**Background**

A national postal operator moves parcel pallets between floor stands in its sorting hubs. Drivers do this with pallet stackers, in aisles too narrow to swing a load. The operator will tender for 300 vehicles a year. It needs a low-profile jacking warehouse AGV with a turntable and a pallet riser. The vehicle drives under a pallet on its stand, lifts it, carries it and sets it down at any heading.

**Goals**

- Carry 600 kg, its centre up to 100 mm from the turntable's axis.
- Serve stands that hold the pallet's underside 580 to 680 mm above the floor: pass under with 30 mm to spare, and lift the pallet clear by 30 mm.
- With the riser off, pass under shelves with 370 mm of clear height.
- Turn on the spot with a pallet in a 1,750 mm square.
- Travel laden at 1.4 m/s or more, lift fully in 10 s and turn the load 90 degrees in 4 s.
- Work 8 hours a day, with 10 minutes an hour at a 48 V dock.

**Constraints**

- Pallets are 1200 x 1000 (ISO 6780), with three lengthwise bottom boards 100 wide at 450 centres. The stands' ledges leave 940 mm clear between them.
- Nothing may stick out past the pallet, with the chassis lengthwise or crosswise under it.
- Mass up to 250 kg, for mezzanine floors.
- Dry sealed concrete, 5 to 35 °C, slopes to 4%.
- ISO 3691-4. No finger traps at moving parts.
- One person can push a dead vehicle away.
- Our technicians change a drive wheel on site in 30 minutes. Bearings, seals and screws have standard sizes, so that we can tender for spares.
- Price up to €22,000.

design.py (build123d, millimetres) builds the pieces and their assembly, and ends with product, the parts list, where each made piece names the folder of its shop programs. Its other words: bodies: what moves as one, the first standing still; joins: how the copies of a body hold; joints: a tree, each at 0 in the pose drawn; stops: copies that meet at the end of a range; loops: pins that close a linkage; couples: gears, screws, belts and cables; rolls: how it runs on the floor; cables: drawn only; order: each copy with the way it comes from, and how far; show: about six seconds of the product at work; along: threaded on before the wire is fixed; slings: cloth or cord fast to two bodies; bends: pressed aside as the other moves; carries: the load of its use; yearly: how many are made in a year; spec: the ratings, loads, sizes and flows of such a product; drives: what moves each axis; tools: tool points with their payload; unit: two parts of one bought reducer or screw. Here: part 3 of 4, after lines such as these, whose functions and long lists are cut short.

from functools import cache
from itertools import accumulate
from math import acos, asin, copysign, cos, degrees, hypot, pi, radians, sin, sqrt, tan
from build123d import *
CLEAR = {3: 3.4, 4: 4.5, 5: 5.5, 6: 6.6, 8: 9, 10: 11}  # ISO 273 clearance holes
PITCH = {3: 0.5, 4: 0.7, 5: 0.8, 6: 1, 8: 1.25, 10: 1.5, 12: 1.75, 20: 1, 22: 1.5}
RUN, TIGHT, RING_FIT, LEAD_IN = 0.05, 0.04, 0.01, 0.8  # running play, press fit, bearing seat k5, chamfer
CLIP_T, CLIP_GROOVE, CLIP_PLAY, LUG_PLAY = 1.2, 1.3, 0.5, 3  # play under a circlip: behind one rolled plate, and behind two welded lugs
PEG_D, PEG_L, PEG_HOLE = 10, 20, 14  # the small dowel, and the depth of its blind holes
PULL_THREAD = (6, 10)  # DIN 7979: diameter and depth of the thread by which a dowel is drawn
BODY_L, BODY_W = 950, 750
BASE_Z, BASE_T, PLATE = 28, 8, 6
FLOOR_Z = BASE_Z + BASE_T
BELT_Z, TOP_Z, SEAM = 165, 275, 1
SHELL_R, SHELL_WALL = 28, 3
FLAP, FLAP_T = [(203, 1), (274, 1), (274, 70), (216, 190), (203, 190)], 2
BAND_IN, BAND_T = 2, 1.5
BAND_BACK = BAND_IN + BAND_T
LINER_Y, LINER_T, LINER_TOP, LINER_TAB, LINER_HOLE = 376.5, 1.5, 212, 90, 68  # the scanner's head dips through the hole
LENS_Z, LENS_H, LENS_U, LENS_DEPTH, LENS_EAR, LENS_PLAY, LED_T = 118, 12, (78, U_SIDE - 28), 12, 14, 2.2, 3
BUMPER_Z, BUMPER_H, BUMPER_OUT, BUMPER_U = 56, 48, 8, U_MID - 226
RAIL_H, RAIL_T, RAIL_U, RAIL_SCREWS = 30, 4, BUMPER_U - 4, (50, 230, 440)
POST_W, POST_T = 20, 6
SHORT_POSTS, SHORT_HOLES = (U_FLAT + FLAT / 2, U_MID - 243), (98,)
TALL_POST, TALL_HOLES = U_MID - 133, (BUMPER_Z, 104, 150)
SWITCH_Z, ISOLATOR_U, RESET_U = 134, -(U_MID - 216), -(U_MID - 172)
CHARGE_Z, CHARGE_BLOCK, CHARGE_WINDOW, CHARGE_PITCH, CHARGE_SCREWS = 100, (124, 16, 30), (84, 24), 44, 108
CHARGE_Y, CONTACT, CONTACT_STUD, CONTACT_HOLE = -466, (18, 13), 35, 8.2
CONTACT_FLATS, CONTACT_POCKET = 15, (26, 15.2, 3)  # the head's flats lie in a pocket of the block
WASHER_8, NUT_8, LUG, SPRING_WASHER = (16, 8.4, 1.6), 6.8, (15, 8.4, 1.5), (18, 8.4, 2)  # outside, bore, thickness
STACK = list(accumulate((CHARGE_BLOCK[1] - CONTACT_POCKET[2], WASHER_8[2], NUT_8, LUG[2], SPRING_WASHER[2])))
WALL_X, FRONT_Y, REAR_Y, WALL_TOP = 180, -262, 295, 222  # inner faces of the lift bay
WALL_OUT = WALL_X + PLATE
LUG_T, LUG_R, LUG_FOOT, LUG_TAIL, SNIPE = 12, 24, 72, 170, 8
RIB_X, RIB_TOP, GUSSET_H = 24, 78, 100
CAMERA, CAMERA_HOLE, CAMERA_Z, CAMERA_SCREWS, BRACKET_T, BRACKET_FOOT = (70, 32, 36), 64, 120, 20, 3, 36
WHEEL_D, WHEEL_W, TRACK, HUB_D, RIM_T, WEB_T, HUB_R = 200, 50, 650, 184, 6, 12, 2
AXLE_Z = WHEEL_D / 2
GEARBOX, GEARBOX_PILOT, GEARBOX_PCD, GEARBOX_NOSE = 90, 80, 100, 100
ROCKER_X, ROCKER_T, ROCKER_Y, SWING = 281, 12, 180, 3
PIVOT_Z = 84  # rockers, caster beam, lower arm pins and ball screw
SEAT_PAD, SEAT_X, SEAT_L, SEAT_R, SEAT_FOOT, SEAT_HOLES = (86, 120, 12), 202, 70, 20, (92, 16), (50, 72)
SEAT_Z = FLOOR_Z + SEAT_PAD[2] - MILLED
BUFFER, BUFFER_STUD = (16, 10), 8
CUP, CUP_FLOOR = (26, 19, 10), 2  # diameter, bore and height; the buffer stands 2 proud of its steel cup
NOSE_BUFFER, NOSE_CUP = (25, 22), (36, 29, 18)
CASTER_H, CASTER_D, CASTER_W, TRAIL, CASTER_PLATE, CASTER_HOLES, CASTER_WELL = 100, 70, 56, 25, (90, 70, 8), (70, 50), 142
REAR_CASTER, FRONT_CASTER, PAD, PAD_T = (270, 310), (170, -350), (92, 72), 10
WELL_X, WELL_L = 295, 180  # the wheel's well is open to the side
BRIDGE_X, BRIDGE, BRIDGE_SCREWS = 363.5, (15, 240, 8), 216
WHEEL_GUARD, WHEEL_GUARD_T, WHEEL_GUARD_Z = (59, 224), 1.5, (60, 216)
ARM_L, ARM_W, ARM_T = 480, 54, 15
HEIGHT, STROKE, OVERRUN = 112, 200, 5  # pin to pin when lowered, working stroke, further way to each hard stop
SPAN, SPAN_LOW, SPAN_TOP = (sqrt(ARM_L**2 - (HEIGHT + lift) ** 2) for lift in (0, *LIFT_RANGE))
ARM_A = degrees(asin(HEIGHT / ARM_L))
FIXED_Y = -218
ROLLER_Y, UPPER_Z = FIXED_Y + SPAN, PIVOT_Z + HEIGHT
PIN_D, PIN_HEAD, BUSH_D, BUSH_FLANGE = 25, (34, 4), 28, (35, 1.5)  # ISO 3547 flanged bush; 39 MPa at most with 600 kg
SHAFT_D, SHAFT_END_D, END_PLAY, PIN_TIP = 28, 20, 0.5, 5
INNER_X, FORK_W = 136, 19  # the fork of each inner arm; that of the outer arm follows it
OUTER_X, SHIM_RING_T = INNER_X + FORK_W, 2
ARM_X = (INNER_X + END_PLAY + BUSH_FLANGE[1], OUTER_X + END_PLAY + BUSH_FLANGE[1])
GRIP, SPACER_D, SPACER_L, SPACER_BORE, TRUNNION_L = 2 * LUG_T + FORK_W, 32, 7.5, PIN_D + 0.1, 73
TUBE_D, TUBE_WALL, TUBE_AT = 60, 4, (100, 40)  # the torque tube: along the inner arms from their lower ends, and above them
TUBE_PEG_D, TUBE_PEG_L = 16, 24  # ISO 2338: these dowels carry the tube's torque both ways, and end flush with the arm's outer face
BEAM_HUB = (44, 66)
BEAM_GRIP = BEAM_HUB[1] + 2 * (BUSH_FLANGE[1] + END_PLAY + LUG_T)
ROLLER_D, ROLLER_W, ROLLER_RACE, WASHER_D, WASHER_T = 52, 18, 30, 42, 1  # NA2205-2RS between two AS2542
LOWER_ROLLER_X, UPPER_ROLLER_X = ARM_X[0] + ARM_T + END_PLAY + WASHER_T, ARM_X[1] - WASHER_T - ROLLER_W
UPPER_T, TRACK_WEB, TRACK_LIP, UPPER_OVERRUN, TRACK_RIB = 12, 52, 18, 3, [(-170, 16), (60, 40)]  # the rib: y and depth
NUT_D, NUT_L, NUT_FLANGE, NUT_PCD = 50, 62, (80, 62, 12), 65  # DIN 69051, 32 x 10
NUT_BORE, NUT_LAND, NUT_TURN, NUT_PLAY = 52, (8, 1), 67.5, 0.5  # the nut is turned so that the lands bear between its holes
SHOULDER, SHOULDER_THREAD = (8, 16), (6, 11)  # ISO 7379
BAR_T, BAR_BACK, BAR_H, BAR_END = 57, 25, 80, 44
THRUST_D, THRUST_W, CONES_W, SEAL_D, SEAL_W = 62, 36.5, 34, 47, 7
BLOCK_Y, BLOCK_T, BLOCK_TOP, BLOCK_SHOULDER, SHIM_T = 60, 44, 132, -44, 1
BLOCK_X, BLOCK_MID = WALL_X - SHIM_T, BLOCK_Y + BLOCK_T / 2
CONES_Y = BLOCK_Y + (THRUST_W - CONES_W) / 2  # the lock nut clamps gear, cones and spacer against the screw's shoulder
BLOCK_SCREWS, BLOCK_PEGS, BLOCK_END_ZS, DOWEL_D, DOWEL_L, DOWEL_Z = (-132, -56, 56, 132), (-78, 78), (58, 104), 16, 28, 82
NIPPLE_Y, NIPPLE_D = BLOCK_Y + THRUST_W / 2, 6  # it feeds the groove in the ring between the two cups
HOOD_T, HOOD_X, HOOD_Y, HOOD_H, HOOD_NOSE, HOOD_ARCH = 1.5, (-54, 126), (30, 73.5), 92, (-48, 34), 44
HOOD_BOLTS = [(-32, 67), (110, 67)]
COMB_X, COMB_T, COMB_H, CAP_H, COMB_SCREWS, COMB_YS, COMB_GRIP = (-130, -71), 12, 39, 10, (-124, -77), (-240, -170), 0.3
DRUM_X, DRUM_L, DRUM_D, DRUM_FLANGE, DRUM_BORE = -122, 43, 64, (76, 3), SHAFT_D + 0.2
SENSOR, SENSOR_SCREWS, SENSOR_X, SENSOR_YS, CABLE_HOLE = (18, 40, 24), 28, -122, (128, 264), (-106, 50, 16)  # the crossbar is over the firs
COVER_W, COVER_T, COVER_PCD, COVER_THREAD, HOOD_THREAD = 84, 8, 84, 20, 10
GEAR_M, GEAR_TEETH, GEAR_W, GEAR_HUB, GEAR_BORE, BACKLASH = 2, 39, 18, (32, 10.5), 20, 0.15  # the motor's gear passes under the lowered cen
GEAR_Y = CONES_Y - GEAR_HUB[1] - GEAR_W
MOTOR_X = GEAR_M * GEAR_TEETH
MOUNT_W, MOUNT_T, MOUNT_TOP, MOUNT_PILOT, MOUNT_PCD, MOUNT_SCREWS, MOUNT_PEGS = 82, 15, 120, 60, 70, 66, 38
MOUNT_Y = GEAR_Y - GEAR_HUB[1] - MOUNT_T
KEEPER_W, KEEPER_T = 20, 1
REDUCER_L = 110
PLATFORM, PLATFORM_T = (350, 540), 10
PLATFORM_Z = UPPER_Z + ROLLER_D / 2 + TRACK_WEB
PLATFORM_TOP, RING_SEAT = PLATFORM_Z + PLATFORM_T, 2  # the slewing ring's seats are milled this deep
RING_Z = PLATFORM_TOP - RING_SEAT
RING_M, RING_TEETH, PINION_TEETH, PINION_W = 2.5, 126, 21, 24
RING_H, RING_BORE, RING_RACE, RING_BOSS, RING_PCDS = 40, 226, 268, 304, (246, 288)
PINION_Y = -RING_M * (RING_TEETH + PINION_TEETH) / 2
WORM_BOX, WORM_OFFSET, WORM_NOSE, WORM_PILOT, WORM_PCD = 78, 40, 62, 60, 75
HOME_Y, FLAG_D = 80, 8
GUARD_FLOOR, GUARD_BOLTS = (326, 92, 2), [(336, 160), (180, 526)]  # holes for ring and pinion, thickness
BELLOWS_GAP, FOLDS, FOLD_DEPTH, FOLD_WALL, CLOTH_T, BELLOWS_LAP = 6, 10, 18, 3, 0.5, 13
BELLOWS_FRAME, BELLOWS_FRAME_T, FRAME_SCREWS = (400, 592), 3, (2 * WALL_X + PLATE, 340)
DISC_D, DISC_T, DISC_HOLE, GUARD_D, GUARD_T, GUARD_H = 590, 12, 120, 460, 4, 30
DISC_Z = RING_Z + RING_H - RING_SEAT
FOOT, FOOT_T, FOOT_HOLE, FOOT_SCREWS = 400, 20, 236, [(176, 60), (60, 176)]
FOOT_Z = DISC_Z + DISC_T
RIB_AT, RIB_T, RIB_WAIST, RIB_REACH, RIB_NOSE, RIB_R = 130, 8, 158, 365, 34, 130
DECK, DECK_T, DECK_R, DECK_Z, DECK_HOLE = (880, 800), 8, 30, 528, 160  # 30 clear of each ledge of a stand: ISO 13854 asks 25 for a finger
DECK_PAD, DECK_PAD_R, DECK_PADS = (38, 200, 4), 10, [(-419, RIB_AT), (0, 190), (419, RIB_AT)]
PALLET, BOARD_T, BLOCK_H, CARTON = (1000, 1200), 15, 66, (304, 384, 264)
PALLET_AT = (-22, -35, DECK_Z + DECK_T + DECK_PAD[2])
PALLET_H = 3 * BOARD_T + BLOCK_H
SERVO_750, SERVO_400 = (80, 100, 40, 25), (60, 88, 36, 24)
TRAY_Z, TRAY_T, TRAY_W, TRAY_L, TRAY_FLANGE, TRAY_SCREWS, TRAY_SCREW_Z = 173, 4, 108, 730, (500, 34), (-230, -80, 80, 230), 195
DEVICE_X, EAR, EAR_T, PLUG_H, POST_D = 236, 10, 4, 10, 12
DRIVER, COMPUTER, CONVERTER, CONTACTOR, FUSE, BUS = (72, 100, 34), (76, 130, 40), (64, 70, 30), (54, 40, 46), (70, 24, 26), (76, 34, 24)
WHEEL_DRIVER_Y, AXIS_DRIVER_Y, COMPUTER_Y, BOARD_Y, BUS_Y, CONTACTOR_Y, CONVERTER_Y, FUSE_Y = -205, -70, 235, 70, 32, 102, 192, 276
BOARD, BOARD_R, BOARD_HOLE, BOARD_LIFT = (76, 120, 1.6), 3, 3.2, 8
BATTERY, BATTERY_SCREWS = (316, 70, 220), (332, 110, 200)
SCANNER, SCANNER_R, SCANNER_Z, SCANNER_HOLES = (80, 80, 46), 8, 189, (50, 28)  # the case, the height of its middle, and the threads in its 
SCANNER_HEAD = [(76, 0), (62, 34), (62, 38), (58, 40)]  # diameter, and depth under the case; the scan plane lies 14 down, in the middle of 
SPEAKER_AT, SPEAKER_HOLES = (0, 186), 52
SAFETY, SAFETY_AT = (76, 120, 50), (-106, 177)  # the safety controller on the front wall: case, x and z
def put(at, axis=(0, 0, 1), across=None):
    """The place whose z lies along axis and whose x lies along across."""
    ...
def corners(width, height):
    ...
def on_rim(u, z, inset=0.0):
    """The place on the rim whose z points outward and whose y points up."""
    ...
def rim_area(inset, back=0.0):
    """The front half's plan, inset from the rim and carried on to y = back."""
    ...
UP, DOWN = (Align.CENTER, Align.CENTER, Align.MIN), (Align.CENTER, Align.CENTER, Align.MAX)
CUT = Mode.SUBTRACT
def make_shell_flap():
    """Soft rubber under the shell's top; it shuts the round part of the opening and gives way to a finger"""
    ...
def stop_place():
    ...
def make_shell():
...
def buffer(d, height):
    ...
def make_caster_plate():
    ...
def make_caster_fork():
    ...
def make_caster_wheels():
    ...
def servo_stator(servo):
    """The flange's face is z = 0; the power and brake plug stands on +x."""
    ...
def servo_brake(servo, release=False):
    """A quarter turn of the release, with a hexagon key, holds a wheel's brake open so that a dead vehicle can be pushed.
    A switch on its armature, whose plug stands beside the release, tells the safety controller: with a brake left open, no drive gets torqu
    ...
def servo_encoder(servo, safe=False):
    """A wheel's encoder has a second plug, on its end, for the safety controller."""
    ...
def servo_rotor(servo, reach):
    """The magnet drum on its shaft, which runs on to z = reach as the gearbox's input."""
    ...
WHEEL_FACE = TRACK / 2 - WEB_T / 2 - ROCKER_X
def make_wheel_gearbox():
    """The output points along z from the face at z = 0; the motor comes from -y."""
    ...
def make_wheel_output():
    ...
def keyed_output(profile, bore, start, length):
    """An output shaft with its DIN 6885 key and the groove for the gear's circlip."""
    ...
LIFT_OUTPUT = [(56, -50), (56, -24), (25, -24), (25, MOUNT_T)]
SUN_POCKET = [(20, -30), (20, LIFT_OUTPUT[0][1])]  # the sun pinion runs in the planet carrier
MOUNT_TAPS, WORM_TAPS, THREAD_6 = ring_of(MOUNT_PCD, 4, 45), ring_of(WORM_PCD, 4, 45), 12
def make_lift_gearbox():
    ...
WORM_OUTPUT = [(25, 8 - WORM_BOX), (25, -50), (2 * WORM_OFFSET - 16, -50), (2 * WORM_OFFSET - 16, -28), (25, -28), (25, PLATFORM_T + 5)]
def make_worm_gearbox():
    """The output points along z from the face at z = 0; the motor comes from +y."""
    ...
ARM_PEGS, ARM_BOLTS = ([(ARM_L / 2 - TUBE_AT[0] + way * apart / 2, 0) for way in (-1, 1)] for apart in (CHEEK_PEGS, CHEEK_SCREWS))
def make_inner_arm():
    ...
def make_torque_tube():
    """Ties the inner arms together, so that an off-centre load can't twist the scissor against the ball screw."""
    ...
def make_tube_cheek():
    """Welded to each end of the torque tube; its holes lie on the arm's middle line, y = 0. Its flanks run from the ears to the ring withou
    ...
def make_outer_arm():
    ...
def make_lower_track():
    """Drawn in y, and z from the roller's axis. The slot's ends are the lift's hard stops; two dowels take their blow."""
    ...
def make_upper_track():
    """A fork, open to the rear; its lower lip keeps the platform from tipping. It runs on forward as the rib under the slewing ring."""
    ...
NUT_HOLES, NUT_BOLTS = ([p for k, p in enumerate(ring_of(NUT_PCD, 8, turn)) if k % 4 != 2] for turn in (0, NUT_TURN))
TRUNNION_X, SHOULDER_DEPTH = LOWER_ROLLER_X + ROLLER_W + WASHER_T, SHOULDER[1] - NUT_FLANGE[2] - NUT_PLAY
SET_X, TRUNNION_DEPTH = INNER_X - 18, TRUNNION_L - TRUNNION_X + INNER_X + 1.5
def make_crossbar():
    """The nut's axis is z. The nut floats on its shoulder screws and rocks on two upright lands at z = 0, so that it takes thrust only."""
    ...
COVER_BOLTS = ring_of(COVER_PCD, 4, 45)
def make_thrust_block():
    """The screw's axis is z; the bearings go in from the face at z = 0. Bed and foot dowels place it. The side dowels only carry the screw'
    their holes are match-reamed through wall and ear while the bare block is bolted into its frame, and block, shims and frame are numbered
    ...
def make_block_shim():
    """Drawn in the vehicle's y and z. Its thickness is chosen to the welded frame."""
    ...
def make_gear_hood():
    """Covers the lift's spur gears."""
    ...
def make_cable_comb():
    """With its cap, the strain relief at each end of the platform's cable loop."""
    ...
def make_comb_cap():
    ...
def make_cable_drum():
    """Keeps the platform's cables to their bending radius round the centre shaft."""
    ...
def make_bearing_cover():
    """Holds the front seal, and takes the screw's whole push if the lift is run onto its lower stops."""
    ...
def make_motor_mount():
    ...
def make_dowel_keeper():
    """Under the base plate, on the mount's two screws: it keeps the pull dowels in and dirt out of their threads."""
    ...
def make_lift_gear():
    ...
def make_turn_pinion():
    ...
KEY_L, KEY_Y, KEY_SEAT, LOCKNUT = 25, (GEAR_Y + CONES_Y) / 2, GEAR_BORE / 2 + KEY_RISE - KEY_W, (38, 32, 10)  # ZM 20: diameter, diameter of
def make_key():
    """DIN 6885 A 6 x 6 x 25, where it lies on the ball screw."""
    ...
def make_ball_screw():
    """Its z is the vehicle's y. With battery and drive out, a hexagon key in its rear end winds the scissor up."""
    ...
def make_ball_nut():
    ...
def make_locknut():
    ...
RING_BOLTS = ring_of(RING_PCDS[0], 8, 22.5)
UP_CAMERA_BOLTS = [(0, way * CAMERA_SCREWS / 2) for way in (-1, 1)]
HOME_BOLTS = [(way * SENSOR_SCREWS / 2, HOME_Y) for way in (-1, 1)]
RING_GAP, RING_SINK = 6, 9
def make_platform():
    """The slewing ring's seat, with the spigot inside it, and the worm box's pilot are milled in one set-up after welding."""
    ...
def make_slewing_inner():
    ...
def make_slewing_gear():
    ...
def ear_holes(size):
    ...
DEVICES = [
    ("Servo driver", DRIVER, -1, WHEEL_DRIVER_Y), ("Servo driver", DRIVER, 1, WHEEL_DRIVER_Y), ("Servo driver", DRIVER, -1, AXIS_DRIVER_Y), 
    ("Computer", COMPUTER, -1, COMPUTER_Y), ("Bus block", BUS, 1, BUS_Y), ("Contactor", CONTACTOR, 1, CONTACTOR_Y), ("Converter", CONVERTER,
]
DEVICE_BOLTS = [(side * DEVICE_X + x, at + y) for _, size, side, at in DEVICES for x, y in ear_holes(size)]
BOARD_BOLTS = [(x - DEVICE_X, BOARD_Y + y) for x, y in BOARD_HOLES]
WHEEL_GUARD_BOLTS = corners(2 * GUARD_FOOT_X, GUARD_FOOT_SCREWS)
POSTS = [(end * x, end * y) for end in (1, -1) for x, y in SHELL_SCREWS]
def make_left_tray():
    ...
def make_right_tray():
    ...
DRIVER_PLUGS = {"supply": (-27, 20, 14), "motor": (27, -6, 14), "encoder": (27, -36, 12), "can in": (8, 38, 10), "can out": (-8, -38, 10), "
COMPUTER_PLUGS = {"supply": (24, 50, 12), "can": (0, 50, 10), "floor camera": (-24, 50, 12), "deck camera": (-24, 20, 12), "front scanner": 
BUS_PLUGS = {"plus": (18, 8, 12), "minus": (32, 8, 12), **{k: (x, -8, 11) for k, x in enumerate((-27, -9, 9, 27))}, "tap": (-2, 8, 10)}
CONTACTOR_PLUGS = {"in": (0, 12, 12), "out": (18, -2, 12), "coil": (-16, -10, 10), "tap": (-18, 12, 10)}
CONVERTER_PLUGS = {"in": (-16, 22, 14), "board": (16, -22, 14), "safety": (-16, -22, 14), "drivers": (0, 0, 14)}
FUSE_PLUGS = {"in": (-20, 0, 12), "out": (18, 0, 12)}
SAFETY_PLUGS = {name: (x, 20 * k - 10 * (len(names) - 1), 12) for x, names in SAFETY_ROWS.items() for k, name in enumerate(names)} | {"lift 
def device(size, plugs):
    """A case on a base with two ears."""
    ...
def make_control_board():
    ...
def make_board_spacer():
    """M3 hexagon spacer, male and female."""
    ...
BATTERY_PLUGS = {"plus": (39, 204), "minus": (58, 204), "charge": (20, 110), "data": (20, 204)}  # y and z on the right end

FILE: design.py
def make_battery():
    """Its back is y = 0."""
    w, d, h = BATTERY
    with BuildPart() as pack:
        Box(w, d, h, align=(Align.CENTER, Align.MIN, Align.MIN))
        chamfer(pack.edges().group_by(Axis.Y)[-1], 4)
        with BuildSketch(Plane.XZ):
            with Locations((0, sum(BATTERY_SCREWS[1:]) / 2 - FLOOR_Z)):
                RectangleRounded(BATTERY_SCREWS[0] + 24, BATTERY_SCREWS[2] - BATTERY_SCREWS[1] + 24, 6)
            holes([(x, z - FLOOR_Z) for x, z in BATTERY_BOLTS], CLEAR[6])
        extrude(amount=-4)
        with Locations(*[(w / 2, y, z) for y, z in BATTERY_PLUGS.values()]):
            Box(2 * PLUG_H, 14, 14)
    return pack.part


def make_camera():
    """A code reader with a ring light; its back is z = 0."""
    with BuildPart() as camera:
        Box(*CAMERA, align=UP)
        chamfer(camera.edges().filter_by(Axis.X), 2)
        add(solid([(27, CAMERA[2]), (27, CAMERA[2] + 6), (16, CAMERA[2] + 6), (16, CAMERA[2] + 14)]))
        with Locations((-20, -CAMERA[1] / 2, CAMERA[2] / 2)):
            Box(12, 2 * PLUG_H, 12)
        with Locations(*UP_CAMERA_BOLTS):
            Cylinder(4 / 2, 8, align=UP, mode=CUT)
        with Locations(*[put((CAMERA[0] / 2, y, CAMERA[2] / 2), (-1, 0, 0)) for _, y in UP_CAMERA_BOLTS]):
            Cylinder(4 / 2, 8, align=UP, mode=CUT)
    return camera.part


def make_proximity_switch():
    with BuildPart() as switch:
        Box(*SENSOR, align=UP)
        with Locations(*[(0, way * SENSOR_SCREWS / 2, SENSOR[2]) for way in (-1, 1)]):
            CounterBoreHole(CLEAR[4] / 2, 4, SENSOR[2] - 14)
    return switch.part


SCANNER_PLUG = (-20, 14)  # y and z, on each side


def make_scanner():
    """Hung upside down by its back, which is y = 0. One plug has its supply, its two stop outputs and the inputs that select its field, the other its data."""
    w, depth, height = SCANNER
    with BuildPart() as scanner:
        with Locations((0, -depth / 2, 0)):
            Box(w, depth, height)
            fillet(scanner.edges().filter_by(Axis.Z), SCANNER_R)
            add(solid([(d, -height / 2 - drop) for d, drop in SCANNER_HEAD[::-1]]))
        with Locations(*[(side * w / 2, *SCANNER_PLUG) for side in (-1, 1)]):
            Box(2 * PLUG_H, 14, 14)
        with Locations(*[put((x, 0, z), (0, -1, 0)) for x, z in corners(*SCANNER_HOLES)]):
            Cylinder(4 / 2, 8, align=UP, mode=CUT)
    return scanner.part


def make_speaker():
    with BuildPart() as speaker:
        with BuildSketch():
            RectangleRounded(SPEAKER_HOLES + 12, SPEAKER_HOLES + 12, 6)
            holes(corners(SPEAKER_HOLES, SPEAKER_HOLES), CLEAR[4])
        extrude(amount=EAR_T)
        add(turned([(0, 0), (60, 0), (60, 24), (52, 24), (18, 14), (0, 17)]))
    return speaker.part


def charge_outline():
    """In plan, as it would lie behind the nose: lands that fit the band, and a flat for the contacts."""
    w, t, _ = CHARGE_BLOCK
    with BuildSketch() as outline:
        add(rim_area(BAND_BACK))
        with Locations((0, CHARGE_Y + t)):
            Rectangle(w, 100, align=(Align.CENTER, Align.MAX), mode=Mode.INTERSECT)
        with Locations((0, CHARGE_Y)):
            Trapezoid(CHARGE_WINDOW[0] + 30, 20, 50, align=(Align.CENTER, Align.MAX), mode=CUT)
        fillet(outline.vertices().filter_by_position(Axis.Y, CHARGE_Y - 0.01, CHARGE_Y + 0.01), 7)
    return outline.sketch


def make_charge_block():
    with BuildPart() as block:
        extrude(charge_outline(), CHARGE_BLOCK[2] / 2, both=True)
        with BuildSketch(Plane.XZ.offset(-CHARGE_Y)), GridLocations(CHARGE_PITCH, 1, 2, 1):
            SlotOverall(*CONTACT_POCKET[:2])
        extrude(amount=-CONTACT_POCKET[2], mode=CUT)
        with Locations(*[put((side * CHARGE_PITCH / 2, CHARGE_Y, 0), (0, 1, 0)) for side in (-1, 1)]):
            Cylinder(CONTACT_HOLE / 2, 60, mode=CUT)
        with Locations(*[on_rim(side * CHARGE_SCREWS / 2, 0) for side in (-1, 1)]):
            Cylinder(5 / 2, 60, mode=CUT)
    return block.part


# Panel devices for a 22.5 hole: the panel's face is z = 0.
COLLAR_T, BARREL_L, CONTACTS_L, ISOLATOR_L = 3, 16, 30, 40


def make_stop_button():
    return solid([(22, -BARREL_L), (22, COLLAR_T), (28, COLLAR_T), (28, 10), (20, 10), (20, 14), (32, 15), (32, 20), (26, 23), (14, 24.5)])


def make_stop_collar():
    return turned([(22.3, 0), (44, 0), (44, 1.5), (41, COLLAR_T), (22.3, COLLAR_T)])


def contact_block(length):
    """The ring nut with the contacts behind it; its face is z = 0."""
    return turned([(22, 0), (28, 0), (30, -1), (30, -8), (34, -8), (34, -length), (0, -length), (0, -BARREL_L), (22, -BARREL_L)])


def make_isolator_knob():
    with BuildPart() as knob:
        add(solid([(22, -BARREL_L), (22, 0), (36, 0), (36, 4), (30, 6)]))
        with BuildSketch(Plane.XY.offset(6)):
            SlotOverall(28, 8, rotation=90)
        extrude(amount=6)
    return knob.part


def make_reset_button():
    return solid([(22, -BARREL_L), (22, 0), (29, 0), (29, 4), (27, 6), (20, 6), (20, 7.5), (18, 8)])


# ================================================================ Places
SIDES, ENDS = (-1, 1), (Rot(0, 0, 0), Rot(0, 0, 180))
DOWNWARD = (0, 0, -1)
MIDDLE = (FIXED_Y + SPAN / 2, PIVOT_Z + HEIGHT / 2)
GEARBOX_X = ROCKER_X - GEARBOX / 2
WHEEL_UNITS = [put((side * ROCKER_X, 0, AXLE_Z), (side, 0, 0), (0, 0, -side)) for side in SIDES]
WHEEL_MOTORS = [put((side * GEARBOX_X, -GEARBOX_NOSE, AXLE_Z), (0, 1, 0), (side, 0, 0)) for side in SIDES]
WHEELS = [unit * Pos(0, 0, WHEEL_FACE + WEB_T / 2) for unit in WHEEL_UNITS]
LIFT_UNIT = put((MOTOR_X, MOUNT_Y, PIVOT_Z), (0, 1, 0))
LIFT_MOTOR = put((MOTOR_X, MOUNT_Y - REDUCER_L, PIVOT_Z), (0, 1, 0), (0, 0, 1))
TURN_UNIT, PINION = Pos(0, PINION_Y, PLATFORM_Z), Pos(0, PINION_Y, PLATFORM_Z) * Rot(0, 0, 90)
TURN_MOTOR = put((WORM_OFFSET, PINION_Y + WORM_NOSE, PLATFORM_Z - WORM_BOX / 2), (0, -1, 0), (-1, 0, 0))
SPINDLE, NUT = put((0, 0, PIVOT_Z), (0, 1, 0)), put((0, ROLLER_Y + BAR_BACK, PIVOT_Z), (0, 1, 0))
BLOCK = put((0, BLOCK_Y, PIVOT_Z), (0, -1, 0))
COMBS = [put((0, COMB_YS[0] + COMB_T / 2, FLOOR_Z), (0, -1, 0)), put((0, COMB_YS[1] - COMB_T / 2, PLATFORM_Z), (0, 1, 0))]
DRUM = put((DRUM_X, *MIDDLE), (1, 0, 0))
FLOOR_CAMERA = Pos(0, 0, CAMERA_Z) * Rot(0, 180, 0)
SCANNERS = [end * Pos(0, -LINER_Y - LINER_T, SCANNER_Z) for end in ENDS]
LENSES = [end * place for end in ENDS for place in (Pos(0, 0, LENS_Z), Pos(0, 0, LENS_Z + LENS_H) * Rot(0, 180, 0))]
STOPS = [end * stop_place() for end in ENDS]
STOP_NUT = SHELL_WALL + 1.2
ISOLATOR, RESET = (ENDS[1] * on_rim(u, SWITCH_Z, BAND_IN) for u in (ISOLATOR_U, RESET_U))
CONTACTS = [ENDS[1] * put((side * CHARGE_PITCH / 2, CHARGE_Y + CONTACT_POCKET[2], CHARGE_Z), (0, 1, 0)) for side in SIDES]
CONTACT_WASHERS, INNER_NUTS, LUGS, SPRING_WASHERS, OUTER_NUTS = ([contact * Pos(0, 0, z) for contact in CONTACTS] for z in STACK)
BOARD_PLACE, BATTERY_PLACE = Pos(-DEVICE_X, BOARD_Y, TRAY_Z + BOARD_LIFT), Pos(0, REAR_Y + PLATE, FLOOR_Z)
GROMMETS = [end * on_rim(BUMPER_CABLE_U, BUMPER_Z, BAND_IN - RAIL_T) for end in ENDS]
SPEAKER = put((SPEAKER_AT[0], FRONT_Y - PLATE, SPEAKER_AT[1]), (0, -1, 0))
SAFETY_PLACE = put((SAFETY_AT[0], FRONT_Y - PLATE, SAFETY_AT[1]), (0, -1, 0), (0, 0, 1))


def along_x(side, x, y, z, way=1):
    """A place at side * x whose z points outward, or inward with way = -1."""
    return put((side * x, y, z), (side * way, 0, 0), (0, side * way, 0))


def upright(x, thickness):
    """For a plate drawn in y and z whose middle lies at x."""
    return Plane.YZ.offset(x - thickness / 2).location


def arm_place(side, x, rise):
    return put((side * x, *MIDDLE), (side, 0, 0), (0, cos(radians(ARM_A)), rise * sin(radians(ARM_A))))


def on_inner_arms(side, x, along, above=0, way=1):
    """A place whose x runs along the inner arms, so far from their middle and above them."""
    heading = Vector(0, cos(radians(ARM_A)), -sin(radians(ARM_A)))
    return put(Vector(side * x, *MIDDLE) + heading * along + Vector(1, 0, 0).cross(heading) * above, (side * way, 0, 0), heading * side * way)


def device_places(name):
    return [Pos(side * DEVICE_X, y, TRAY_Z) * ENDS[side < 0] for kind, _, side, y in DEVICES if kind == name]


INNER_ARMS, OUTER_ARMS = ([arm_place(side, x, rise) for side in SIDES] for x, rise in zip(ARM_X, (-1, 1)))
BEAM_BUSHES = [put((0, FRONT_CASTER[1] - way * BEAM_HUB[1] / 2, PIVOT_Z), (0, way, 0)) for way in (1, -1)]
BEAM_PIVOT = put((0, FRONT_CASTER[1] - BEAM_GRIP / 2, PIVOT_Z), (0, 1, 0))
SEATS = [along_x(side, SEAT_X, ROCKER_Y, PIVOT_Z) for side in SIDES]
BUSHES = [
    *(a * Pos(x, 0, 0) for a in INNER_ARMS for x in (-ARM_L / 2, ARM_L / 2)), *(a * Pos(x, 0, 0) for a in OUTER_ARMS for x in (-ARM_L / 2, 0)), *BEAM_BUSHES,
    *(place for seat in SEATS for place in (seat, seat * Pos(0, 0, SEAT_L) * Rot(180, 0, 0))),
]

PINS = [*(along_x(side, WALL_OUT, FIXED_Y, PIVOT_Z, -1) for side in SIDES), *(along_x(side, OUTER_X + LUG_T, FIXED_Y, UPPER_Z, -1) for side in SIDES)]
ROCKER_SHAFTS = [along_x(side, ROCKER_X + ROCKER_T, ROCKER_Y, PIVOT_Z, -1) for side in SIDES]
ROLLERS = [along_x(side, x, ROLLER_Y, z) for x, z in ((LOWER_ROLLER_X, PIVOT_Z), (UPPER_ROLLER_X, UPPER_Z)) for side in SIDES]
SPACERS = [*(along_x(side, WALL_X - SPACER_L, FIXED_Y, PIVOT_Z) for side in SIDES), *(shaft * Pos(0, 0, ROCKER_T) for shaft in ROCKER_SHAFTS), SPINDLE * Pos(0, 0, CONES_Y + CONES_W)]
SHIM_RINGS = [*(along_x(side, ARM_X[0] + ARM_T, *MIDDLE) for side in SIDES), *(along_x(side, SEAT_X - BUSH_FLANGE[1], ROCKER_Y, PIVOT_Z, -1) for side in SIDES)]
SEALS = [put((0, BLOCK_Y - COVER_T, PIVOT_Z), (0, 1, 0)), put((0, BLOCK_Y + BLOCK_T, PIVOT_Z), (0, -1, 0))]
PEGS = [*(Pos(x, y, BASE_Z) for x, y in BED_PEGS), *(Pos(side * x, ROCKER_Y + y, FLOOR_Z) for side in SIDES for x, y in SEAT_PEGS)]
TUBE_PEGS = [on_inner_arms(side, ARM_X[0] + ARM_T - TUBE_PEG_L, along) for side in SIDES for along, _ in ARM_PEGS]
CLIP_PLACES = [
    *(pin * Pos(0, 0, GRIP + LUG_PLAY) for pin in PINS), BEAM_PIVOT * Pos(0, 0, BEAM_GRIP + LUG_PLAY),
    *(shaft * Pos(0, 0, ROCKER_GRIP) for shaft in ROCKER_SHAFTS), *(along_x(side, SHAFT_GRIP, *MIDDLE) for side in SIDES),
]
SMALL_CLIP_PLACES = [put((MOTOR_X, GEAR_Y + GEAR_W, PIVOT_Z), (0, 1, 0)), PINION * Pos(0, 0, WORM_OUTPUT[-1][1] + PINION_W), *(along_x(side, SHAFT_GRIP, ROLLER_Y, UPPER_Z) for side in SIDES)]
FLAPS = [end * Pos(0, 0, TOP_Z - SHELL_WALL) * place for end in ENDS for place in (Rot(180, 0, 0), Pos(0, 0, -FLAP_T) * Rot(0, 0, 180))]
RIM_POSTS = {name: [(end, side * u) for end in ENDS for side in SIDES for u in stations] for name, stations in (("short", SHORT_POSTS), ("tall", (TALL_POST,)))}

# Screws: standard, diameter, length, places. Those that go into metal are set with thread-locker.
SCREWS = {
    "Gearbox screw": ("ISO4762", 8, 25, [unit * Pos(x, y, ROCKER_T) for unit in WHEEL_UNITS for x, y in GEARBOX_BOLTS]),
    "Wheel screw": ("ISO4762", 8, 25, [wheel * Pos(x, y, WEB_T / 2) for wheel in WHEELS for x, y in WHEEL_BOLTS]),
    "Caster screw": ("ISO4762", 8, 16, [put((cx + x, cy + y, CASTER_H - CASTER_PLATE[2]), DOWNWARD) for cx, cy in CASTERS for x, y in corners(*CASTER_HOLES)]),
    "Seat screw": ("ISO4762", 8, 25, [Pos(side * x, ROCKER_Y + y, SEAT_Z + SEAT_FOOT[1]) for side in SIDES for x, y in SEAT_BOLTS]),
    "Bridge screw": ("ISO4762", 6, 16, [Pos(x, y, FLOOR_Z + BRIDGE[2]) for x, y in BRIDGE_BOLTS]),
    "Wheel guard screw": ("ISO7380", 4, 6, [Pos(x, y, TRAY_Z + WHEEL_GUARD_T) for x, y in WHEEL_GUARD_BOLTS]),
    "Block screw": ("ISO7380", 8, 20, [put((x, y, BASE_Z), DOWNWARD) for x, y in BLOCK_BOLTS]),
    "Block end screw": ("ISO4762", 10, 20, [along_x(side, WALL_OUT, y, z) for side in SIDES for y, z in BLOCK_ENDS]),
    "Track screw": ("ISO7380", 8, 20, [put((x, y, BASE_Z), DOWNWARD) for x, y in TRACK_BOLTS]),
    "Mount screw": ("ISO7380", 8, 20, [put((x, y, BASE_Z - KEEPER_T), DOWNWARD) for x, y in MOUNT_BOLTS]),
    "Tube screw": ("ISO10642", 8, 25, [on_inner_arms(side, ARM_X[0] + ARM_T, along) for side in SIDES for along, _ in ARM_BOLTS]),
    "Set screw": ("ISO4026", 8, 10, [Pos(side * SET_X, ROLLER_Y, PIVOT_Z + (PIN_D - RUN) / 2 + 10) for side in SIDES]),
    "Cover screw": ("ISO10642", 8, 25, [BLOCK * Pos(x, y, COVER_T) for x, y in COVER_BOLTS]),
    "Hood screw": ("ISO7380", 4, 8, [Pos(x, y, BLOCK_TOP + HOOD_T) for x, y in HOOD_BOLTS]),
    "Comb screw": ("ISO4762", 5, 55, [place * put((x, COMB_H + CAP_H, COMB_T / 2), (0, 1, 0)) for place in COMBS for x in COMB_SCREWS]),
    "Drum screw": ("ISO4026", 5, 16, [DRUM * put((-SHAFT_D / 2 - 16, 0, DRUM_L / 2), (-1, 0, 0))]),
    "Guard screw": ("ISO7380", 4, 10, [Pos(x, y, PLATFORM_TOP + CLOTH_T + GUARD_FLOOR[2]) for x, y in GUARD_SCREWS]),
    "Frame screw": ("ISO10642", 3, 10, [Pos(x, y, BELLOWS_Z) for x, y in corners(*FRAME_SCREWS)]),
    "Reducer screw": ("ISO7380", 6, 25, [LIFT_UNIT * Pos(x, y, MOUNT_T) for x, y in MOUNT_TAPS]),
    "Worm box screw": ("ISO7380", 6, 20, [TURN_UNIT * Pos(x, y, PLATFORM_T) for x, y in WORM_TAPS]),
    "Ring screw": ("ISO4762", 8, 35, [Pos(x, y, RING_Z + RING_H - RING_GAP - RING_SINK) for x, y in RING_BOLTS]),
    "Disc screw": ("ISO10642", 8, 25, [Pos(x, y, FOOT_Z) for x, y in DISC_SCREWS]),
    "Riser screw": ("ISO4762", 8, 30, [Pos(x, y, FOOT_Z + FOOT_T) for x, y in RISER_SCREWS]),
    "Home flag": ("ISO4762", FLAG_D, DISC_T, [put((0, HOME_Y, DISC_Z), DOWNWARD)]),
    "Switch screw": ("ISO4762", 4, 20, [*(Pos(x, y, FLOOR_Z + 14) for x, y in SENSOR_BOLTS), *(Pos(x, y, PLATFORM_TOP + 14) for x, y in HOME_BOLTS)]),
    "Deck camera screw": ("ISO4762", 4, 16, [put((x, y, PLATFORM_Z), DOWNWARD) for x, y in UP_CAMERA_BOLTS]),
    "Bracket screw": ("ISO4762", 4, 8, [*(along_x(-1, CAMERA[0] / 2 + BRACKET_T, y, CAMERA_Z - CAMERA[2] / 2) for _, y in BRACKET_BOLTS), *(Pos(x, y, FLOOR_Z + BRACKET_T) for x, y in BRACKET_BOLTS)]),
    "Tray screw": ("ISO7380", 5, 10, [along_x(side, WALL_OUT + TRAY_T, y, TRAY_SCREW_Z) for side in SIDES for y in TRAY_SCREWS]),
    "Post screw": ("ISO7380", 5, 12, [put((x, y, TRAY_Z - TRAY_T), DOWNWARD) for x, y in POSTS]),
    "Device screw": ("ISO4762", 4, 8, [*(Pos(x, y, TRAY_Z + EAR_T) for x, y in DEVICE_BOLTS), *(SAFETY_PLACE * Pos(x, y, EAR_T) for x, y in ear_holes(SAFETY))]),
    "Board screw": ("ISO7380", 3, 6, [Pos(x, y, TRAY_Z + BOARD_LIFT + BOARD[2]) for x, y in BOARD_BOLTS]),
    "Speaker screw": ("ISO4762", 4, 10, [SPEAKER * Pos(x, y, EAR_T) for x, y in corners(SPEAKER_HOLES, SPEAKER_HOLES)]),
    "Battery screw": ("ISO4762", 6, 10, [put((x, REAR_Y + PLATE + 4, z), (0, 1, 0)) for x, z in BATTERY_BOLTS]),
    "Scanner screw": ("ISO7380", 4, 8, [scanner * put((x, LINER_T, z), (0, 1, 0)) for scanner in SCANNERS for x, z in corners(*SCANNER_HOLES)]),
    "Charge screw": ("ISO7380", 5, 16, [ENDS[1] * on_rim(side * CHARGE_SCREWS / 2, CHARGE_Z, BAND_IN) for side in SIDES]),
    "Band screw": ("ISO7380", 5, 8, [*(end * on_rim(u, SHORT_HOLES[0], BAND_IN) for end, u in RIM_POSTS["short"]), *(end * on_rim(u, TALL_HOLES[0], BAND_IN) for end, u in RIM_POSTS["tall"])]),
    "Rail screw": ("ISO7380", 4, 6, [end * on_rim(u, BUMPER_Z, BAND_BACK) * Rot(0, 180, 0) for end in ENDS for u in RAIL_BOLTS]),
    "Hatch screw": ("ISO7380", 5, 10, [end * on_rim(u, z) for end, u in RIM_POSTS["tall"] for z in TALL_HOLES[1:]]),
    "Shell screw": ("ISO7380", 5, 12, [Pos(x, y, TOP_Z) for x, y in POSTS]),
}
HEADS = {"ISO4762": "cap", "ISO7380": "button", "ISO10642": "sunk", "ISO4026": "set"}


def copies(piece, places):
    return [place * piece for place in places]


def screws(name):
    standard, d, length, places = SCREWS[name]
    return copies(screw(d, length, HEADS[standard]), places)


if __name__ == "__main__":
    thrust_inner, thrust_outer = bearing_rings(PIN_D, 38, THRUST_D, THRUST_W, CONES_Y - BLOCK_Y)
    roller_inner, roller_outer = tube(ROLLER_RACE, PIN_D, 0, ROLLER_W), tube(ROLLER_D, ROLLER_RACE + 0.1, 0.1, ROLLER_W - 0.1)
    assembly = Compound(children=[
        Pos(0, 0, BASE_Z) * make_base_plate(),  # Base plate-1
        *copies(make_side_wall(), [upright(side * (WALL_X + PLATE / 2), PLATE) for side in SIDES]),  # Side wall
        put((0, FRONT_Y, 0), (0, -1, 0)) * make_front_wall(),  # Front wall-1
        put((0, REAR_Y + PLATE, 0), (0, -1, 0)) * make_rear_wall(),  # Rear wall-1
        *copies(make_seat_pad(), [put((side * WALL_OUT, ROCKER_Y, FLOOR_Z), across=(side, 0, 0)) for side in SIDES]),  # Seat pad
        *copies(make_seat_gusset(), [put((side * WALL_OUT, ROCKER_Y - (SEAT_PAD[1] + PLATE - side * PLATE) / 2, FLOOR_Z), (0, -side, 0), (side, 0, 0)) for side in SIDES]),  # Seat gusset
        *copies(make_arm_lug(), [upright(side * (OUTER_X - LUG_T / 2), LUG_T) for side in SIDES]),  # Arm lug
        *copies(make_pivot_lug(), [put((0, FRONT_CASTER[1] + y, PIVOT_Z), (0, -1, 0)) for y in (LUG_T - BEAM_GRIP / 2, BEAM_GRIP / 2)]),  # Pivot lug
        *copies(make_lug_rib(), [Pos(0, FRONT_CASTER[1] + BEAM_GRIP / 2, FLOOR_Z) * upright(side * RIB_X, PLATE) for side in SIDES]),  # Lug rib
        *copies(make_short_post(), [end * on_rim(u, 0, BAND_BACK + POST_T) for end, u in RIM_POSTS["short"]]),  # Short post
        *copies(make_tall_post(), [end * on_rim(u, 0, BAND_BACK + POST_T) for end, u in RIM_POSTS["tall"]]),  # Tall post
        *copies(dowel(PEG_D, PEG_L), PEGS),  # Small dowel
        *copies(make_pull_dowel(), [Pos(x, y, BASE_Z) for x, y in PULL_PEGS]),  # Pull dowel
        *copies(make_stop_cup(), [Pos(x, y, FLOOR_Z) for x, y in BUFFERS]),  # Stop cup
        *copies(buffer(*BUFFER), [Pos(x, y, FLOOR_Z + CUP_FLOOR) for x, y in BUFFERS]),  # Buffer
        *copies(make_nose_cup(), [Pos(x, y, FLOOR_Z) for x, y in NOSE_BUFFERS]),  # Nose cup
        *copies(buffer(*NOSE_BUFFER), [Pos(x, y, FLOOR_Z + CUP_FLOOR) for x, y in NOSE_BUFFERS]),  # Nose buffer
        *copies(make_well_bridge(), [Pos(side * BRIDGE_X, 0, FLOOR_Z) for side in SIDES]),  # Well bridge
        *copies(make_wheel_guard(), [along_x(side, WELL_X, 0, 0) for side in SIDES]),  # Wheel guard
        *copies(make_rocker_plate(), [upright(side * (ROCKER_X + ROCKER_T / 2), ROCKER_T) for side in SIDES]),  # Rocker plate
        put((0, FRONT_CASTER[1] + ARM_T / 2, 0), (0, -1, 0)) * make_caster_beam(),  # Caster beam-1
        BEAM_BUSHES[0] * make_beam_hub(),  # Beam hub-1
        BEAM_PIVOT * make_beam_pin(),  # Beam pin-1
        *copies(make_caster_pad(), [Pos(x, y, CASTER_H) for x, y in CASTERS]),  # Caster pad
        *copies(make_rocker_shaft(), ROCKER_SHAFTS),  # Rocker shaft
        *copies(make_bearing_seat(), SEATS),  # Bearing seat
        *copies(make_spacer_ring(), SPACERS),  # Spacer ring
        *copies(make_wheel_gearbox(), [put((side * ROCKER_X, 0, AXLE_Z), (side, 0, 0), (0, 0, -side)) for side in SIDES]),  # Wheel gearbox
        *copies(make_wheel_output(), WHEEL_UNITS),  # Wheel output
        *copies(servo_stator(SERVO_750), WHEEL_MOTORS),  # Wheel stator
        *copies(servo_rotor(SERVO_750, GEARBOX_NOSE - 16), WHEEL_MOTORS),  # Wheel rotor
        *copies(servo_brake(SERVO_750, release=True), WHEEL_MOTORS),  # Wheel brake
        *copies(servo_encoder(SERVO_750, safe=True), WHEEL_MOTORS),  # Wheel encoder
        *copies(make_wheel_hub(), WHEELS),  # Wheel hub
        *copies(make_tyre(), WHEELS),  # Tyre
        *copies(make_caster_plate(), [Pos(at) for at in CASTERS]),  # Caster plate
        *copies(make_caster_fork(), [Pos(at) for at in CASTERS]),  # Caster fork
        *copies(make_caster_wheels(), [along_x(1, x, y + TRAIL, CASTER_D / 2) for x, y in CASTERS]),  # Caster wheels
        *copies(make_inner_arm(), INNER_ARMS),  # Inner arm
        *copies(make_outer_arm(), OUTER_ARMS),  # Outer arm
        on_inner_arms(1, 0, ARM_L / 2 - TUBE_AT[0], TUBE_AT[1]) * make_torque_tube(),  # Torque tube-1
        *copies(make_tube_cheek(), [on_inner_arms(side, ARM_X[0], ARM_L / 2 - TUBE_AT[0], way=-1) for side in SIDES]),  # Tube cheek
        *copies(dowel(TUBE_PEG_D, TUBE_PEG_L), TUBE_PEGS),  # Tube dowel
        *copies(make_bush(), BUSHES),  # Bush
        *copies(make_pivot_pin(), PINS),  # Pivot pin
        *copies(circlip(25), CLIP_PLACES),  # Circlip
        along_x(1, 0, *MIDDLE) * make_centre_shaft(),  # Centre shaft-1
        along_x(1, 0, ROLLER_Y, UPPER_Z) * make_roller_shaft(),  # Roller shaft-1
        *copies(make_trunnion_pin(), [along_x(side, TRUNNION_X, ROLLER_Y, PIVOT_Z, -1) for side in SIDES]),  # Trunnion pin
        *copies(roller_inner, ROLLERS),  # Roller inner ring
        *copies(roller_outer, ROLLERS),  # Roller
        *copies(tube(WASHER_D, SPACER_BORE, 0, WASHER_T), [roller * Pos(0, 0, z) for roller in ROLLERS for z in (-WASHER_T, ROLLER_W)]),  # Guide washer
        *copies(tube(35, SPACER_BORE, 0, SHIM_RING_T), SHIM_RINGS),  # Shim ring
        *copies(make_lower_track(), [Pos(0, 0, PIVOT_Z) * upright(side * TRACK_X, ARM_T) for side in SIDES]),  # Lower track
        *copies(make_upper_track(), [Pos(0, 0, UPPER_Z) * upright(side * (UPPER_ROLLER_X + ROLLER_W / 2), UPPER_T) for side in SIDES]),  # Upper track
        NUT * make_crossbar(),  # Crossbar-1
        NUT * Rot(0, 0, NUT_TURN) * make_ball_nut(),  # Ball nut-1
        *copies(make_nut_screw(), [NUT * Pos(x, y, NUT_FLANGE[2] + NUT_PLAY) for x, y in NUT_BOLTS]),  # Nut screw
        SPINDLE * make_ball_screw(),  # Ball screw-1
        SPINDLE * make_key(),  # Key-1
        SPINDLE * Pos(0, 0, GEAR_Y - LOCKNUT[2]) * make_locknut(),  # Locknut-1
        BLOCK * make_thrust_block(),  # Thrust block-1
        BLOCK * make_bearing_cover(),  # Bearing cover-1
        SPINDLE * Pos(0, 0, BLOCK_Y) * thrust_outer,  # Thrust cups-1
        SPINDLE * Pos(0, 0, BLOCK_Y) * thrust_inner,  # Thrust cones-1
        *copies(make_shaft_seal(), SEALS),  # Shaft seal
        Pos(0, NIPPLE_Y, BLOCK_TOP) * make_grease_nipple(),  # Grease nipple-1
        *copies(dowel(DOWEL_D, DOWEL_L), [along_x(side, WALL_OUT, BLOCK_MID, DOWEL_Z, -1) for side in SIDES]),  # Dowel
        *copies(make_block_shim(), [upright(side * (WALL_X - SHIM_T / 2), SHIM_T) for side in SIDES]),  # Block shim
        Pos(0, 0, BLOCK_TOP + HOOD_T) * Rot(180, 0, 0) * make_gear_hood(),  # Gear hood-1
        *copies(make_cable_comb(), COMBS),  # Cable comb
        *copies(make_comb_cap(), COMBS),  # Comb cap
        DRUM * make_cable_drum(),  # Cable drum-1
        *copies(make_lift_gear(), [SPINDLE * Pos(0, 0, GEAR_Y), put((MOTOR_X, GEAR_Y + GEAR_W, PIVOT_Z), (0, -1, 0))]),  # Lift gear
        *copies(circlip(20), SMALL_CLIP_PLACES),  # Small circlip
        put((MOTOR_X, MOUNT_Y + MOUNT_T, PIVOT_Z), (0, -1, 0)) * make_motor_mount(),  # Motor mount-1
        Pos(MOTOR_X, MOUNT_Y + MOUNT_T / 2, BASE_Z - KEEPER_T) * make_dowel_keeper(),  # Dowel keeper-1
        LIFT_UNIT * make_lift_gearbox(),  # Lift gearbox-1
        LIFT_UNIT * keyed_output(SUN_POCKET + LIFT_OUTPUT, GEAR_BORE, MOUNT_T, GEAR_W + GEAR_HUB[1]),  # Lift output-1
        LIFT_MOTOR * servo_stator(SERVO_750),  # Lift stator-1
        LIFT_MOTOR * servo_rotor(SERVO_750, REDUCER_L + SUN_POCKET[0][1] - 0.5),  # Lift rotor-1
        LIFT_MOTOR * servo_brake(SERVO_750),  # Lift brake-1
        LIFT_MOTOR * servo_encoder(SERVO_750),  # Lift encoder-1
        Pos(0, 0, PLATFORM_Z) * make_platform(),  # Platform-1
        *copies(make_platform_lug(), [along_x(side, x, FIXED_Y, UPPER_Z) * Rot(0, 0, 180) for side in SIDES for x in (INNER_X - LUG_T, OUTER_X)]),  # Platform lug
        TURN_UNIT * make_worm_gearbox(),  # Worm gearbox-1
        PINION * keyed_output(WORM_OUTPUT, GEAR_BORE, WORM_OUTPUT[-1][1], PINION_W),  # Worm output-1
        TURN_MOTOR * servo_stator(SERVO_400),  # Turn stator-1
        TURN_MOTOR * servo_rotor(SERVO_400, WORM_NOSE + 30),  # Turn rotor-1
        TURN_MOTOR * servo_brake(SERVO_400),  # Turn brake-1
        TURN_MOTOR * servo_encoder(SERVO_400),  # Turn encoder-1
        PINION * Pos(0, 0, WORM_OUTPUT[-1][1]) * make_turn_pinion(),  # Turn pinion-1
        Pos(0, 0, RING_Z) * make_slewing_inner(),  # Slewing inner ring-1
        Pos(0, 0, RING_Z) * make_slewing_gear(),  # Slewing gear-1
        Pos(0, 0, DISC_Z) * make_turntable_disc(),  # Turntable disc-1
        Pos(0, 0, DISC_Z) * make_gear_guard(),  # Gear guard-1
        Pos(0, 0, PLATFORM_TOP + CLOTH_T) * make_guard_floor(),  # Guard floor-1
        Pos(0, 0, WALL_TOP) * make_bellows_frame(),  # Bellows frame-1
        make_bellows(),  # Bellows-1
        Pos(0, 0, FOOT_Z) * make_riser_foot(),  # Riser foot-1
        *copies(make_cross_rib(), [end * put((0, RIB_AT + RIB_T / 2, FOOT_Z + FOOT_T), (0, -1, 0)) for end in ENDS]),  # Cross rib
        *copies(make_long_rib(), [end * put((RIB_AT - RIB_T / 2, 0, FOOT_Z + FOOT_T), (1, 0, 0)) for end in ENDS]),  # Long rib
        Pos(0, 0, DECK_Z) * make_deck(),  # Deck-1
        *copies(make_deck_pad(), [Pos(x, way * y, DECK_Z + DECK_T) for x, y in DECK_PADS for way in SIDES]),  # Deck pad
        Pos(PALLET_AT) * make_pallet(),  # Pallet-1

        *copies(make_carton(), [Pos(PALLET_AT) * Pos((i + 0.5) * (CARTON[0] + 4) - PALLET[0] / 2, (j + 0.5) * (CARTON[1] + 4) - PALLET[1] / 2, PALLET_H + k * CARTON[2]) for k in range(2) for j in range(3) for i in range(3)]),  # Carton
        FLOOR_CAMERA * (camera := make_camera()),  # Camera-1
        Pos(0, 0, PLATFORM_TOP) * camera,  # Camera-2
        Pos(-CAMERA[0] / 2, 0, FLOOR_Z) * make_camera_bracket(),  # Camera bracket-1
        *copies(make_proximity_switch(), [*(Pos(SENSOR_X, y, FLOOR_Z) for y in SENSOR_YS), Pos(0, HOME_Y, PLATFORM_TOP) * Rot(0, 0, -90)]),  # Proximity switch
        ENDS[1] * make_left_tray(),  # Left tray-1
        ENDS[0] * make_right_tray(),  # Right tray-1
        *copies(make_shell_post(), [Pos(x, y, TRAY_Z) for x, y in POSTS]),  # Shell post
        *copies(device(DRIVER, DRIVER_PLUGS), device_places("Servo driver")),  # Servo driver
        *copies(device(COMPUTER, COMPUTER_PLUGS), device_places("Computer")),  # Computer
        *copies(device(BUS, BUS_PLUGS), device_places("Bus block")),  # Bus block
        *copies(device(CONTACTOR, CONTACTOR_PLUGS), device_places("Contactor")),  # Contactor
        *copies(device(CONVERTER, CONVERTER_PLUGS), device_places("Converter")),  # Converter
        *copies(device(FUSE, FUSE_PLUGS), device_places("Fuse holder")),  # Fuse holder
        SAFETY_PLACE * device(SAFETY, SAFETY_PLUGS),  # Safety controller-1
        *copies(make_board_spacer(), [Pos(x, y, TRAY_Z) for x, y in BOARD_BOLTS]),  # Board spacer
        BOARD_PLACE * make_control_board(),  # Control board-1
        BATTERY_PLACE * make_battery(),  # Battery-1
        SPEAKER * make_speaker(),  # Speaker-1
        ENDS[0] * make_front_band(),  # Front band-1
        ENDS[1] * make_rear_band(),  # Rear band-1
        *copies(make_scanner_liner(), ENDS),  # Scanner liner
        *copies(make_scanner(), SCANNERS),  # Scanner
        *copies(make_light_lens(), LENSES),  # Light lens
        *copies(make_led_strip(), LENSES),  # LED strip
        ENDS[1] * Pos(0, 0, CHARGE_Z) * make_charge_block(),  # Charge block-1
        *copies(make_charge_contact(), CONTACTS),  # Charge contact
        *copies(washer(*WASHER_8), CONTACT_WASHERS),  # Contact washer
        *copies(make_nut(), INNER_NUTS + OUTER_NUTS),  # Contact nut
        *copies(make_cable_lug(), LUGS),  # Cable lug
        *copies(washer(*SPRING_WASHER), SPRING_WASHERS),  # Spring washer
        ISOLATOR * make_isolator_knob(),  # Isolator knob-1
        ISOLATOR * Pos(0, 0, -BAND_T) * contact_block(ISOLATOR_L),  # Isolator-1
        RESET * make_reset_button(),  # Reset button-1
        RESET * Pos(0, 0, -BAND_T) * contact_block(CONTACTS_L),  # Reset contacts-1
        *copies(make_bumper_rail(), [end * Pos(0, 0, BUMPER_Z) for end in ENDS]),  # Bumper rail
        *copies(make_grommet(), GROMMETS),  # Grommet
        *copies(make_safety_edge(), [end * Pos(0, 0, BUMPER_Z) for end in ENDS]),  # Safety edge
        *copies(make_side_hatch(), [along_x(side, BODY_W / 2 - BAND_IN, 0, 0) for side in SIDES]),  # Side hatch
        *copies(make_shell(), ENDS),  # Shell
        *copies(make_shell_flap(), FLAPS),  # Shell flap
        *copies(make_stop_button(), STOPS),  # Stop button
        *copies(make_stop_collar(), STOPS),  # Stop collar
        *copies(contact_block(CONTACTS_L), [stop * Pos(0, 0, -STOP_NUT) for stop in STOPS]),  # Stop contacts
        *screws("Gearbox screw"),  # Gearbox screw
        *screws("Wheel screw"),  # Wheel screw
        *screws("Caster screw"),  # Caster screw
        *screws("Seat screw"),  # Seat screw
        *screws("Bridge screw"),  # Bridge screw
        *screws("Wheel guard screw"),  # Wheel guard screw
        *screws("Block screw"),  # Block screw
        *screws("Block end screw"),  # Block end screw
        *screws("Track screw"),  # Track screw
        *screws("Mount screw"),  # Mount screw
        *screws("Tube screw"),  # Tube screw
        *screws("Set screw"),  # Set screw
        *screws("Cover screw"),  # Cover screw
        *screws("Hood screw"),  # Hood screw
        *screws("Comb screw"),  # Comb screw
        *screws("Drum screw"),  # Drum screw
        *screws("Guard screw"),  # Guard screw
        *screws("Frame screw"),  # Frame screw
        *screws("Reducer screw"),  # Reducer screw
        *screws("Worm box screw"),  # Worm box screw
        *screws("Ring screw"),  # Ring screw
        *screws("Disc screw"),  # Disc screw
        *screws("Riser screw"),  # Riser screw
        *screws("Home flag"),  # Home flag
        *screws("Switch screw"),  # Switch screw
        *screws("Deck camera screw"),  # Deck camera screw
        *screws("Bracket screw"),  # Bracket screw
        *screws("Tray screw"),  # Tray screw
        *screws("Post screw"),  # Post screw
        *screws("Device screw"),  # Device screw
        *screws("Board screw"),  # Board screw
        *screws("Speaker screw"),  # Speaker screw
        *screws("Battery screw"),  # Battery screw
        *screws("Scanner screw"),  # Scanner screw
        *screws("Charge screw"),  # Charge screw
        *screws("Band screw"),  # Band screw
        *screws("Rail screw"),  # Rail screw
        *screws("Hatch screw"),  # Hatch screw
        *screws("Shell screw"),  # Shell screw
    ])


# ================================================================ Product
def n(name, *numbers):
    return [f"{name}-{k}" for k in numbers]


def span(name, first, last):
    return n(name, *range(first, last + 1))


def every(name):
    return span(name, 1, len(SCREWS[name][3]))


def share(name, k, parts=2):
    """The k-th of so many equal shares of a screw's copies, counted from 1."""
    size = len(SCREWS[name][3]) // parts
    return span(name, (k - 1) * size + 1, k * size)


def made(material, finish, *names):
    return {name: {"folder": name.lower().replace(" ", "_"), "material": material, "finish": finish} for name in names}


def bought(what, finish, grams, **more):
    return {"bought": what, "finish": finish, "grams": grams, **more}


def taps(d, points, depth, way=DOWNWARD, male=False):
    return [{"male": male, "d": d, "pitch": PITCH[d], "from": list(Vector(p)), "to": list(Vector(p) + Vector(way) * depth)} for p in points]


def servo_pieces(name, what, grams):
    return {f"{name} {part}": bought(what, finish, g) for part, finish, g in zip(("stator", "rotor", "brake", "encoder"), ("black paint", "steel", "dark grey paint", "black plastic"), grams)}


BLUE, BLACK, GREY = "#3d3cae paint", "#17171a paint", "#55585e paint"
WHEEL_UNIT = "servo gear motor 48 V 750 W 3000 rpm, right-angle planetary gearbox 20:1, brake 24 V 1.5 N m with hand release and monitoring switch, safety encoder sin/cos PL d"
LIFT_DRIVE = "servo gear motor 48 V 750 W 3000 rpm, planetary gearbox 35:1, brake 24 V 3.2 N m, absolute encoder"
TURN_DRIVE = "servo gear motor 48 V 400 W 3000 rpm, worm gearbox 40:1, brake 24 V 0.8 N m, multi-turn absolute encoder"
CASTER = "twin-wheel swivel castor 70 mm, polyurethane, 300 kg"
BALL_SCREW = "ball screw 32 x 10 with machined end, hexagon socket and flanged nut DIN 69051"
SLEWING = "slewing ring, sealed four-point ball bearing, module 2.5, 126 teeth"
THRUST, ROLLER = "paired tapered roller bearings 31305 DF, 25 x 62 x 36.5, 34 over the cones", "track roller NA2205-2RS, 25 x 52 x 18"
STOP, RESET_UNIT, ISOLATOR_UNIT = "emergency stop button 22 mm, 2 NC, 24 V", "push button 22 mm, 1 NO, 24 V", "battery isolator switch 22 mm, 48 V 100 A"
NUT_THREAD = taps(22, [(0, 0, 0)], BARREL_L)

PIECES = {
    **made("structural steel S355", GREY, "Base plate", "Side wall", "Front wall", "Rear wall", "Seat pad", "Seat gusset", "Arm lug", "Pivot lug", "Lug rib", "Short post", "Tall post"),
    **made("structural steel S355", "#d9a11c paint", "Rocker plate", "Caster beam", "Beam hub", "Caster pad"),
    **made("structural steel S355", BLACK, "Inner arm", "Outer arm", "Torque tube", "Tube cheek", "Platform", "Platform lug", "Upper track"),
    **made("structural steel S355", "zinc steel", "Bearing cover", "Spacer ring", "Stop cup", "Nose cup", "Well bridge"),
    **made("steel C45", "blackened steel", "Crossbar", "Thrust block"),
    **made("wear steel 450 HB", "blackened steel", "Lower track"),
    **made("alloy steel 42CrMo4", "steel", "Pivot pin", "Beam pin", "Trunnion pin", "Rocker shaft", "Centre shaft", "Roller shaft"),
    **made("case-hardening steel 16MnCr5", "steel", "Lift gear", "Turn pinion"),
    **made("TPU", "#d8581c plastic", "Tyre"),
    **made("aluminium 5052-H32", BLACK, "Turntable disc", "Gear guard", "Riser foot", "Cross rib", "Long rib", "Deck", "Guard floor"),
    **made("aluminium 5052-H32", "aluminium", "Left tray", "Right tray", "Camera bracket", "Bumper rail", "Wheel guard", "Bellows frame"),
    **made("aluminium 6061-T6", "aluminium", "Shell post", "Wheel hub", "Bearing seat", "Motor mount"),
    **made("rubber NBR", "black rubber", "Deck pad", "Shell flap"),
    **made("steel DC01", BLACK, "Front band", "Rear band", "Scanner liner"),
    **made("steel DC01", BLUE, "Side hatch"),
    **made("steel DC01", "zinc steel", "Gear hood", "Block shim", "Dowel keeper"),
    **made("ABS", BLUE, "Shell"),
    **made("acrylic", "#e6e4ff plastic", "Light lens"),
    **made("acetal (POM)", "black plastic", "Charge block", "Cable comb", "Comb cap", "Cable drum"),
    **made("copper", "copper", "Charge contact"),
    **made("FR4", "green plastic", "Control board"),
    **{name: {"bought": f"{standard} M{d}x{length}"} for name, (standard, d, length, _) in SCREWS.items()},
    "Dowel": {"bought": f"ISO2338 {DOWEL_D}x{DOWEL_L}"},
    "Small dowel": {"bought": f"ISO2338 {PEG_D}x{PEG_L}"},
    "Tube dowel": {"bought": f"ISO2338 {TUBE_PEG_D}x{TUBE_PEG_L}"},
    "Pull dowel": bought(f"pull dowel DIN 7979 D {PEG_D} x {PEG_L}, tapped M6", "steel", 10, threads=taps(PULL_THREAD[0], [(0, 0, 0)], PULL_THREAD[1], (0, 0, 1))),
    "Contact nut": {"bought": "ISO4032 M8", "material": "brass", "finish": "brass"},
    "Contact washer": {"bought": "ISO7089 M8"},
    "Spring washer": bought("conical spring washer DIN 6796 M8", "zinc steel", 3, material="spring steel"),
    "Cable lug": bought("tubular cable lug DIN 46235, 10 mm2, M8, tinned copper", "steel", 6, material="copper"),
    "Circlip": bought("circlip DIN 471 25 x 1.2", "blackened steel", 2, material="spring steel", flexible=True),
    "Small circlip": bought("circlip DIN 471 20 x 1.2", "blackened steel", 1.3, material="spring steel", flexible=True),
    "Key": bought("parallel key DIN 6885 A 6 x 6 x 25", "steel", 7),
    "Locknut": bought("precision lock nut ZM 20, M20 x 1, with locking pegs", "blackened steel", 60, threads=taps(20, [(0, 0, LOCKNUT[2])], LOCKNUT[2])),
    "Shim ring": bought("support ring DIN 988 25 x 35 x 2", "steel", 7),
    "Guide washer": bought("hardened thrust washer AS2542, 25 x 42 x 1", "steel", 7),
    "Bush": bought("self-lubricating flanged bush ISO 3547, 25 x 28 x 16.5, steel with PTFE lining", "steel", 19),
    "Shaft seal": bought("radial shaft seal DIN 3760 A 32 x 47 x 7, NBR", "black rubber", 10, material="rubber NBR"),
    "Grease nipple": bought("grease nipple DIN 71412 A M6", "zinc steel", 3, threads=taps(NIPPLE_D, [(0, 0, 0)], 5, male=True)),
    "Nut screw": bought("shoulder screw ISO 7379 8 x 16, M6, 12.9", "blackened steel", 14, threads=taps(SHOULDER_THREAD[0], [(0, 0, -SHOULDER[1])], SHOULDER_THREAD[1], male=True)),
    "Bellows": bought("lift table bellows 398 x 588, 10 folds of coated fabric over stiffeners, with adhesive hook tape", "black rubber", 900, material="fabric"),
    "Grommet": bought("cable bush for an 8 mm hole", "black rubber", 0.5, material="rubber EPDM"),
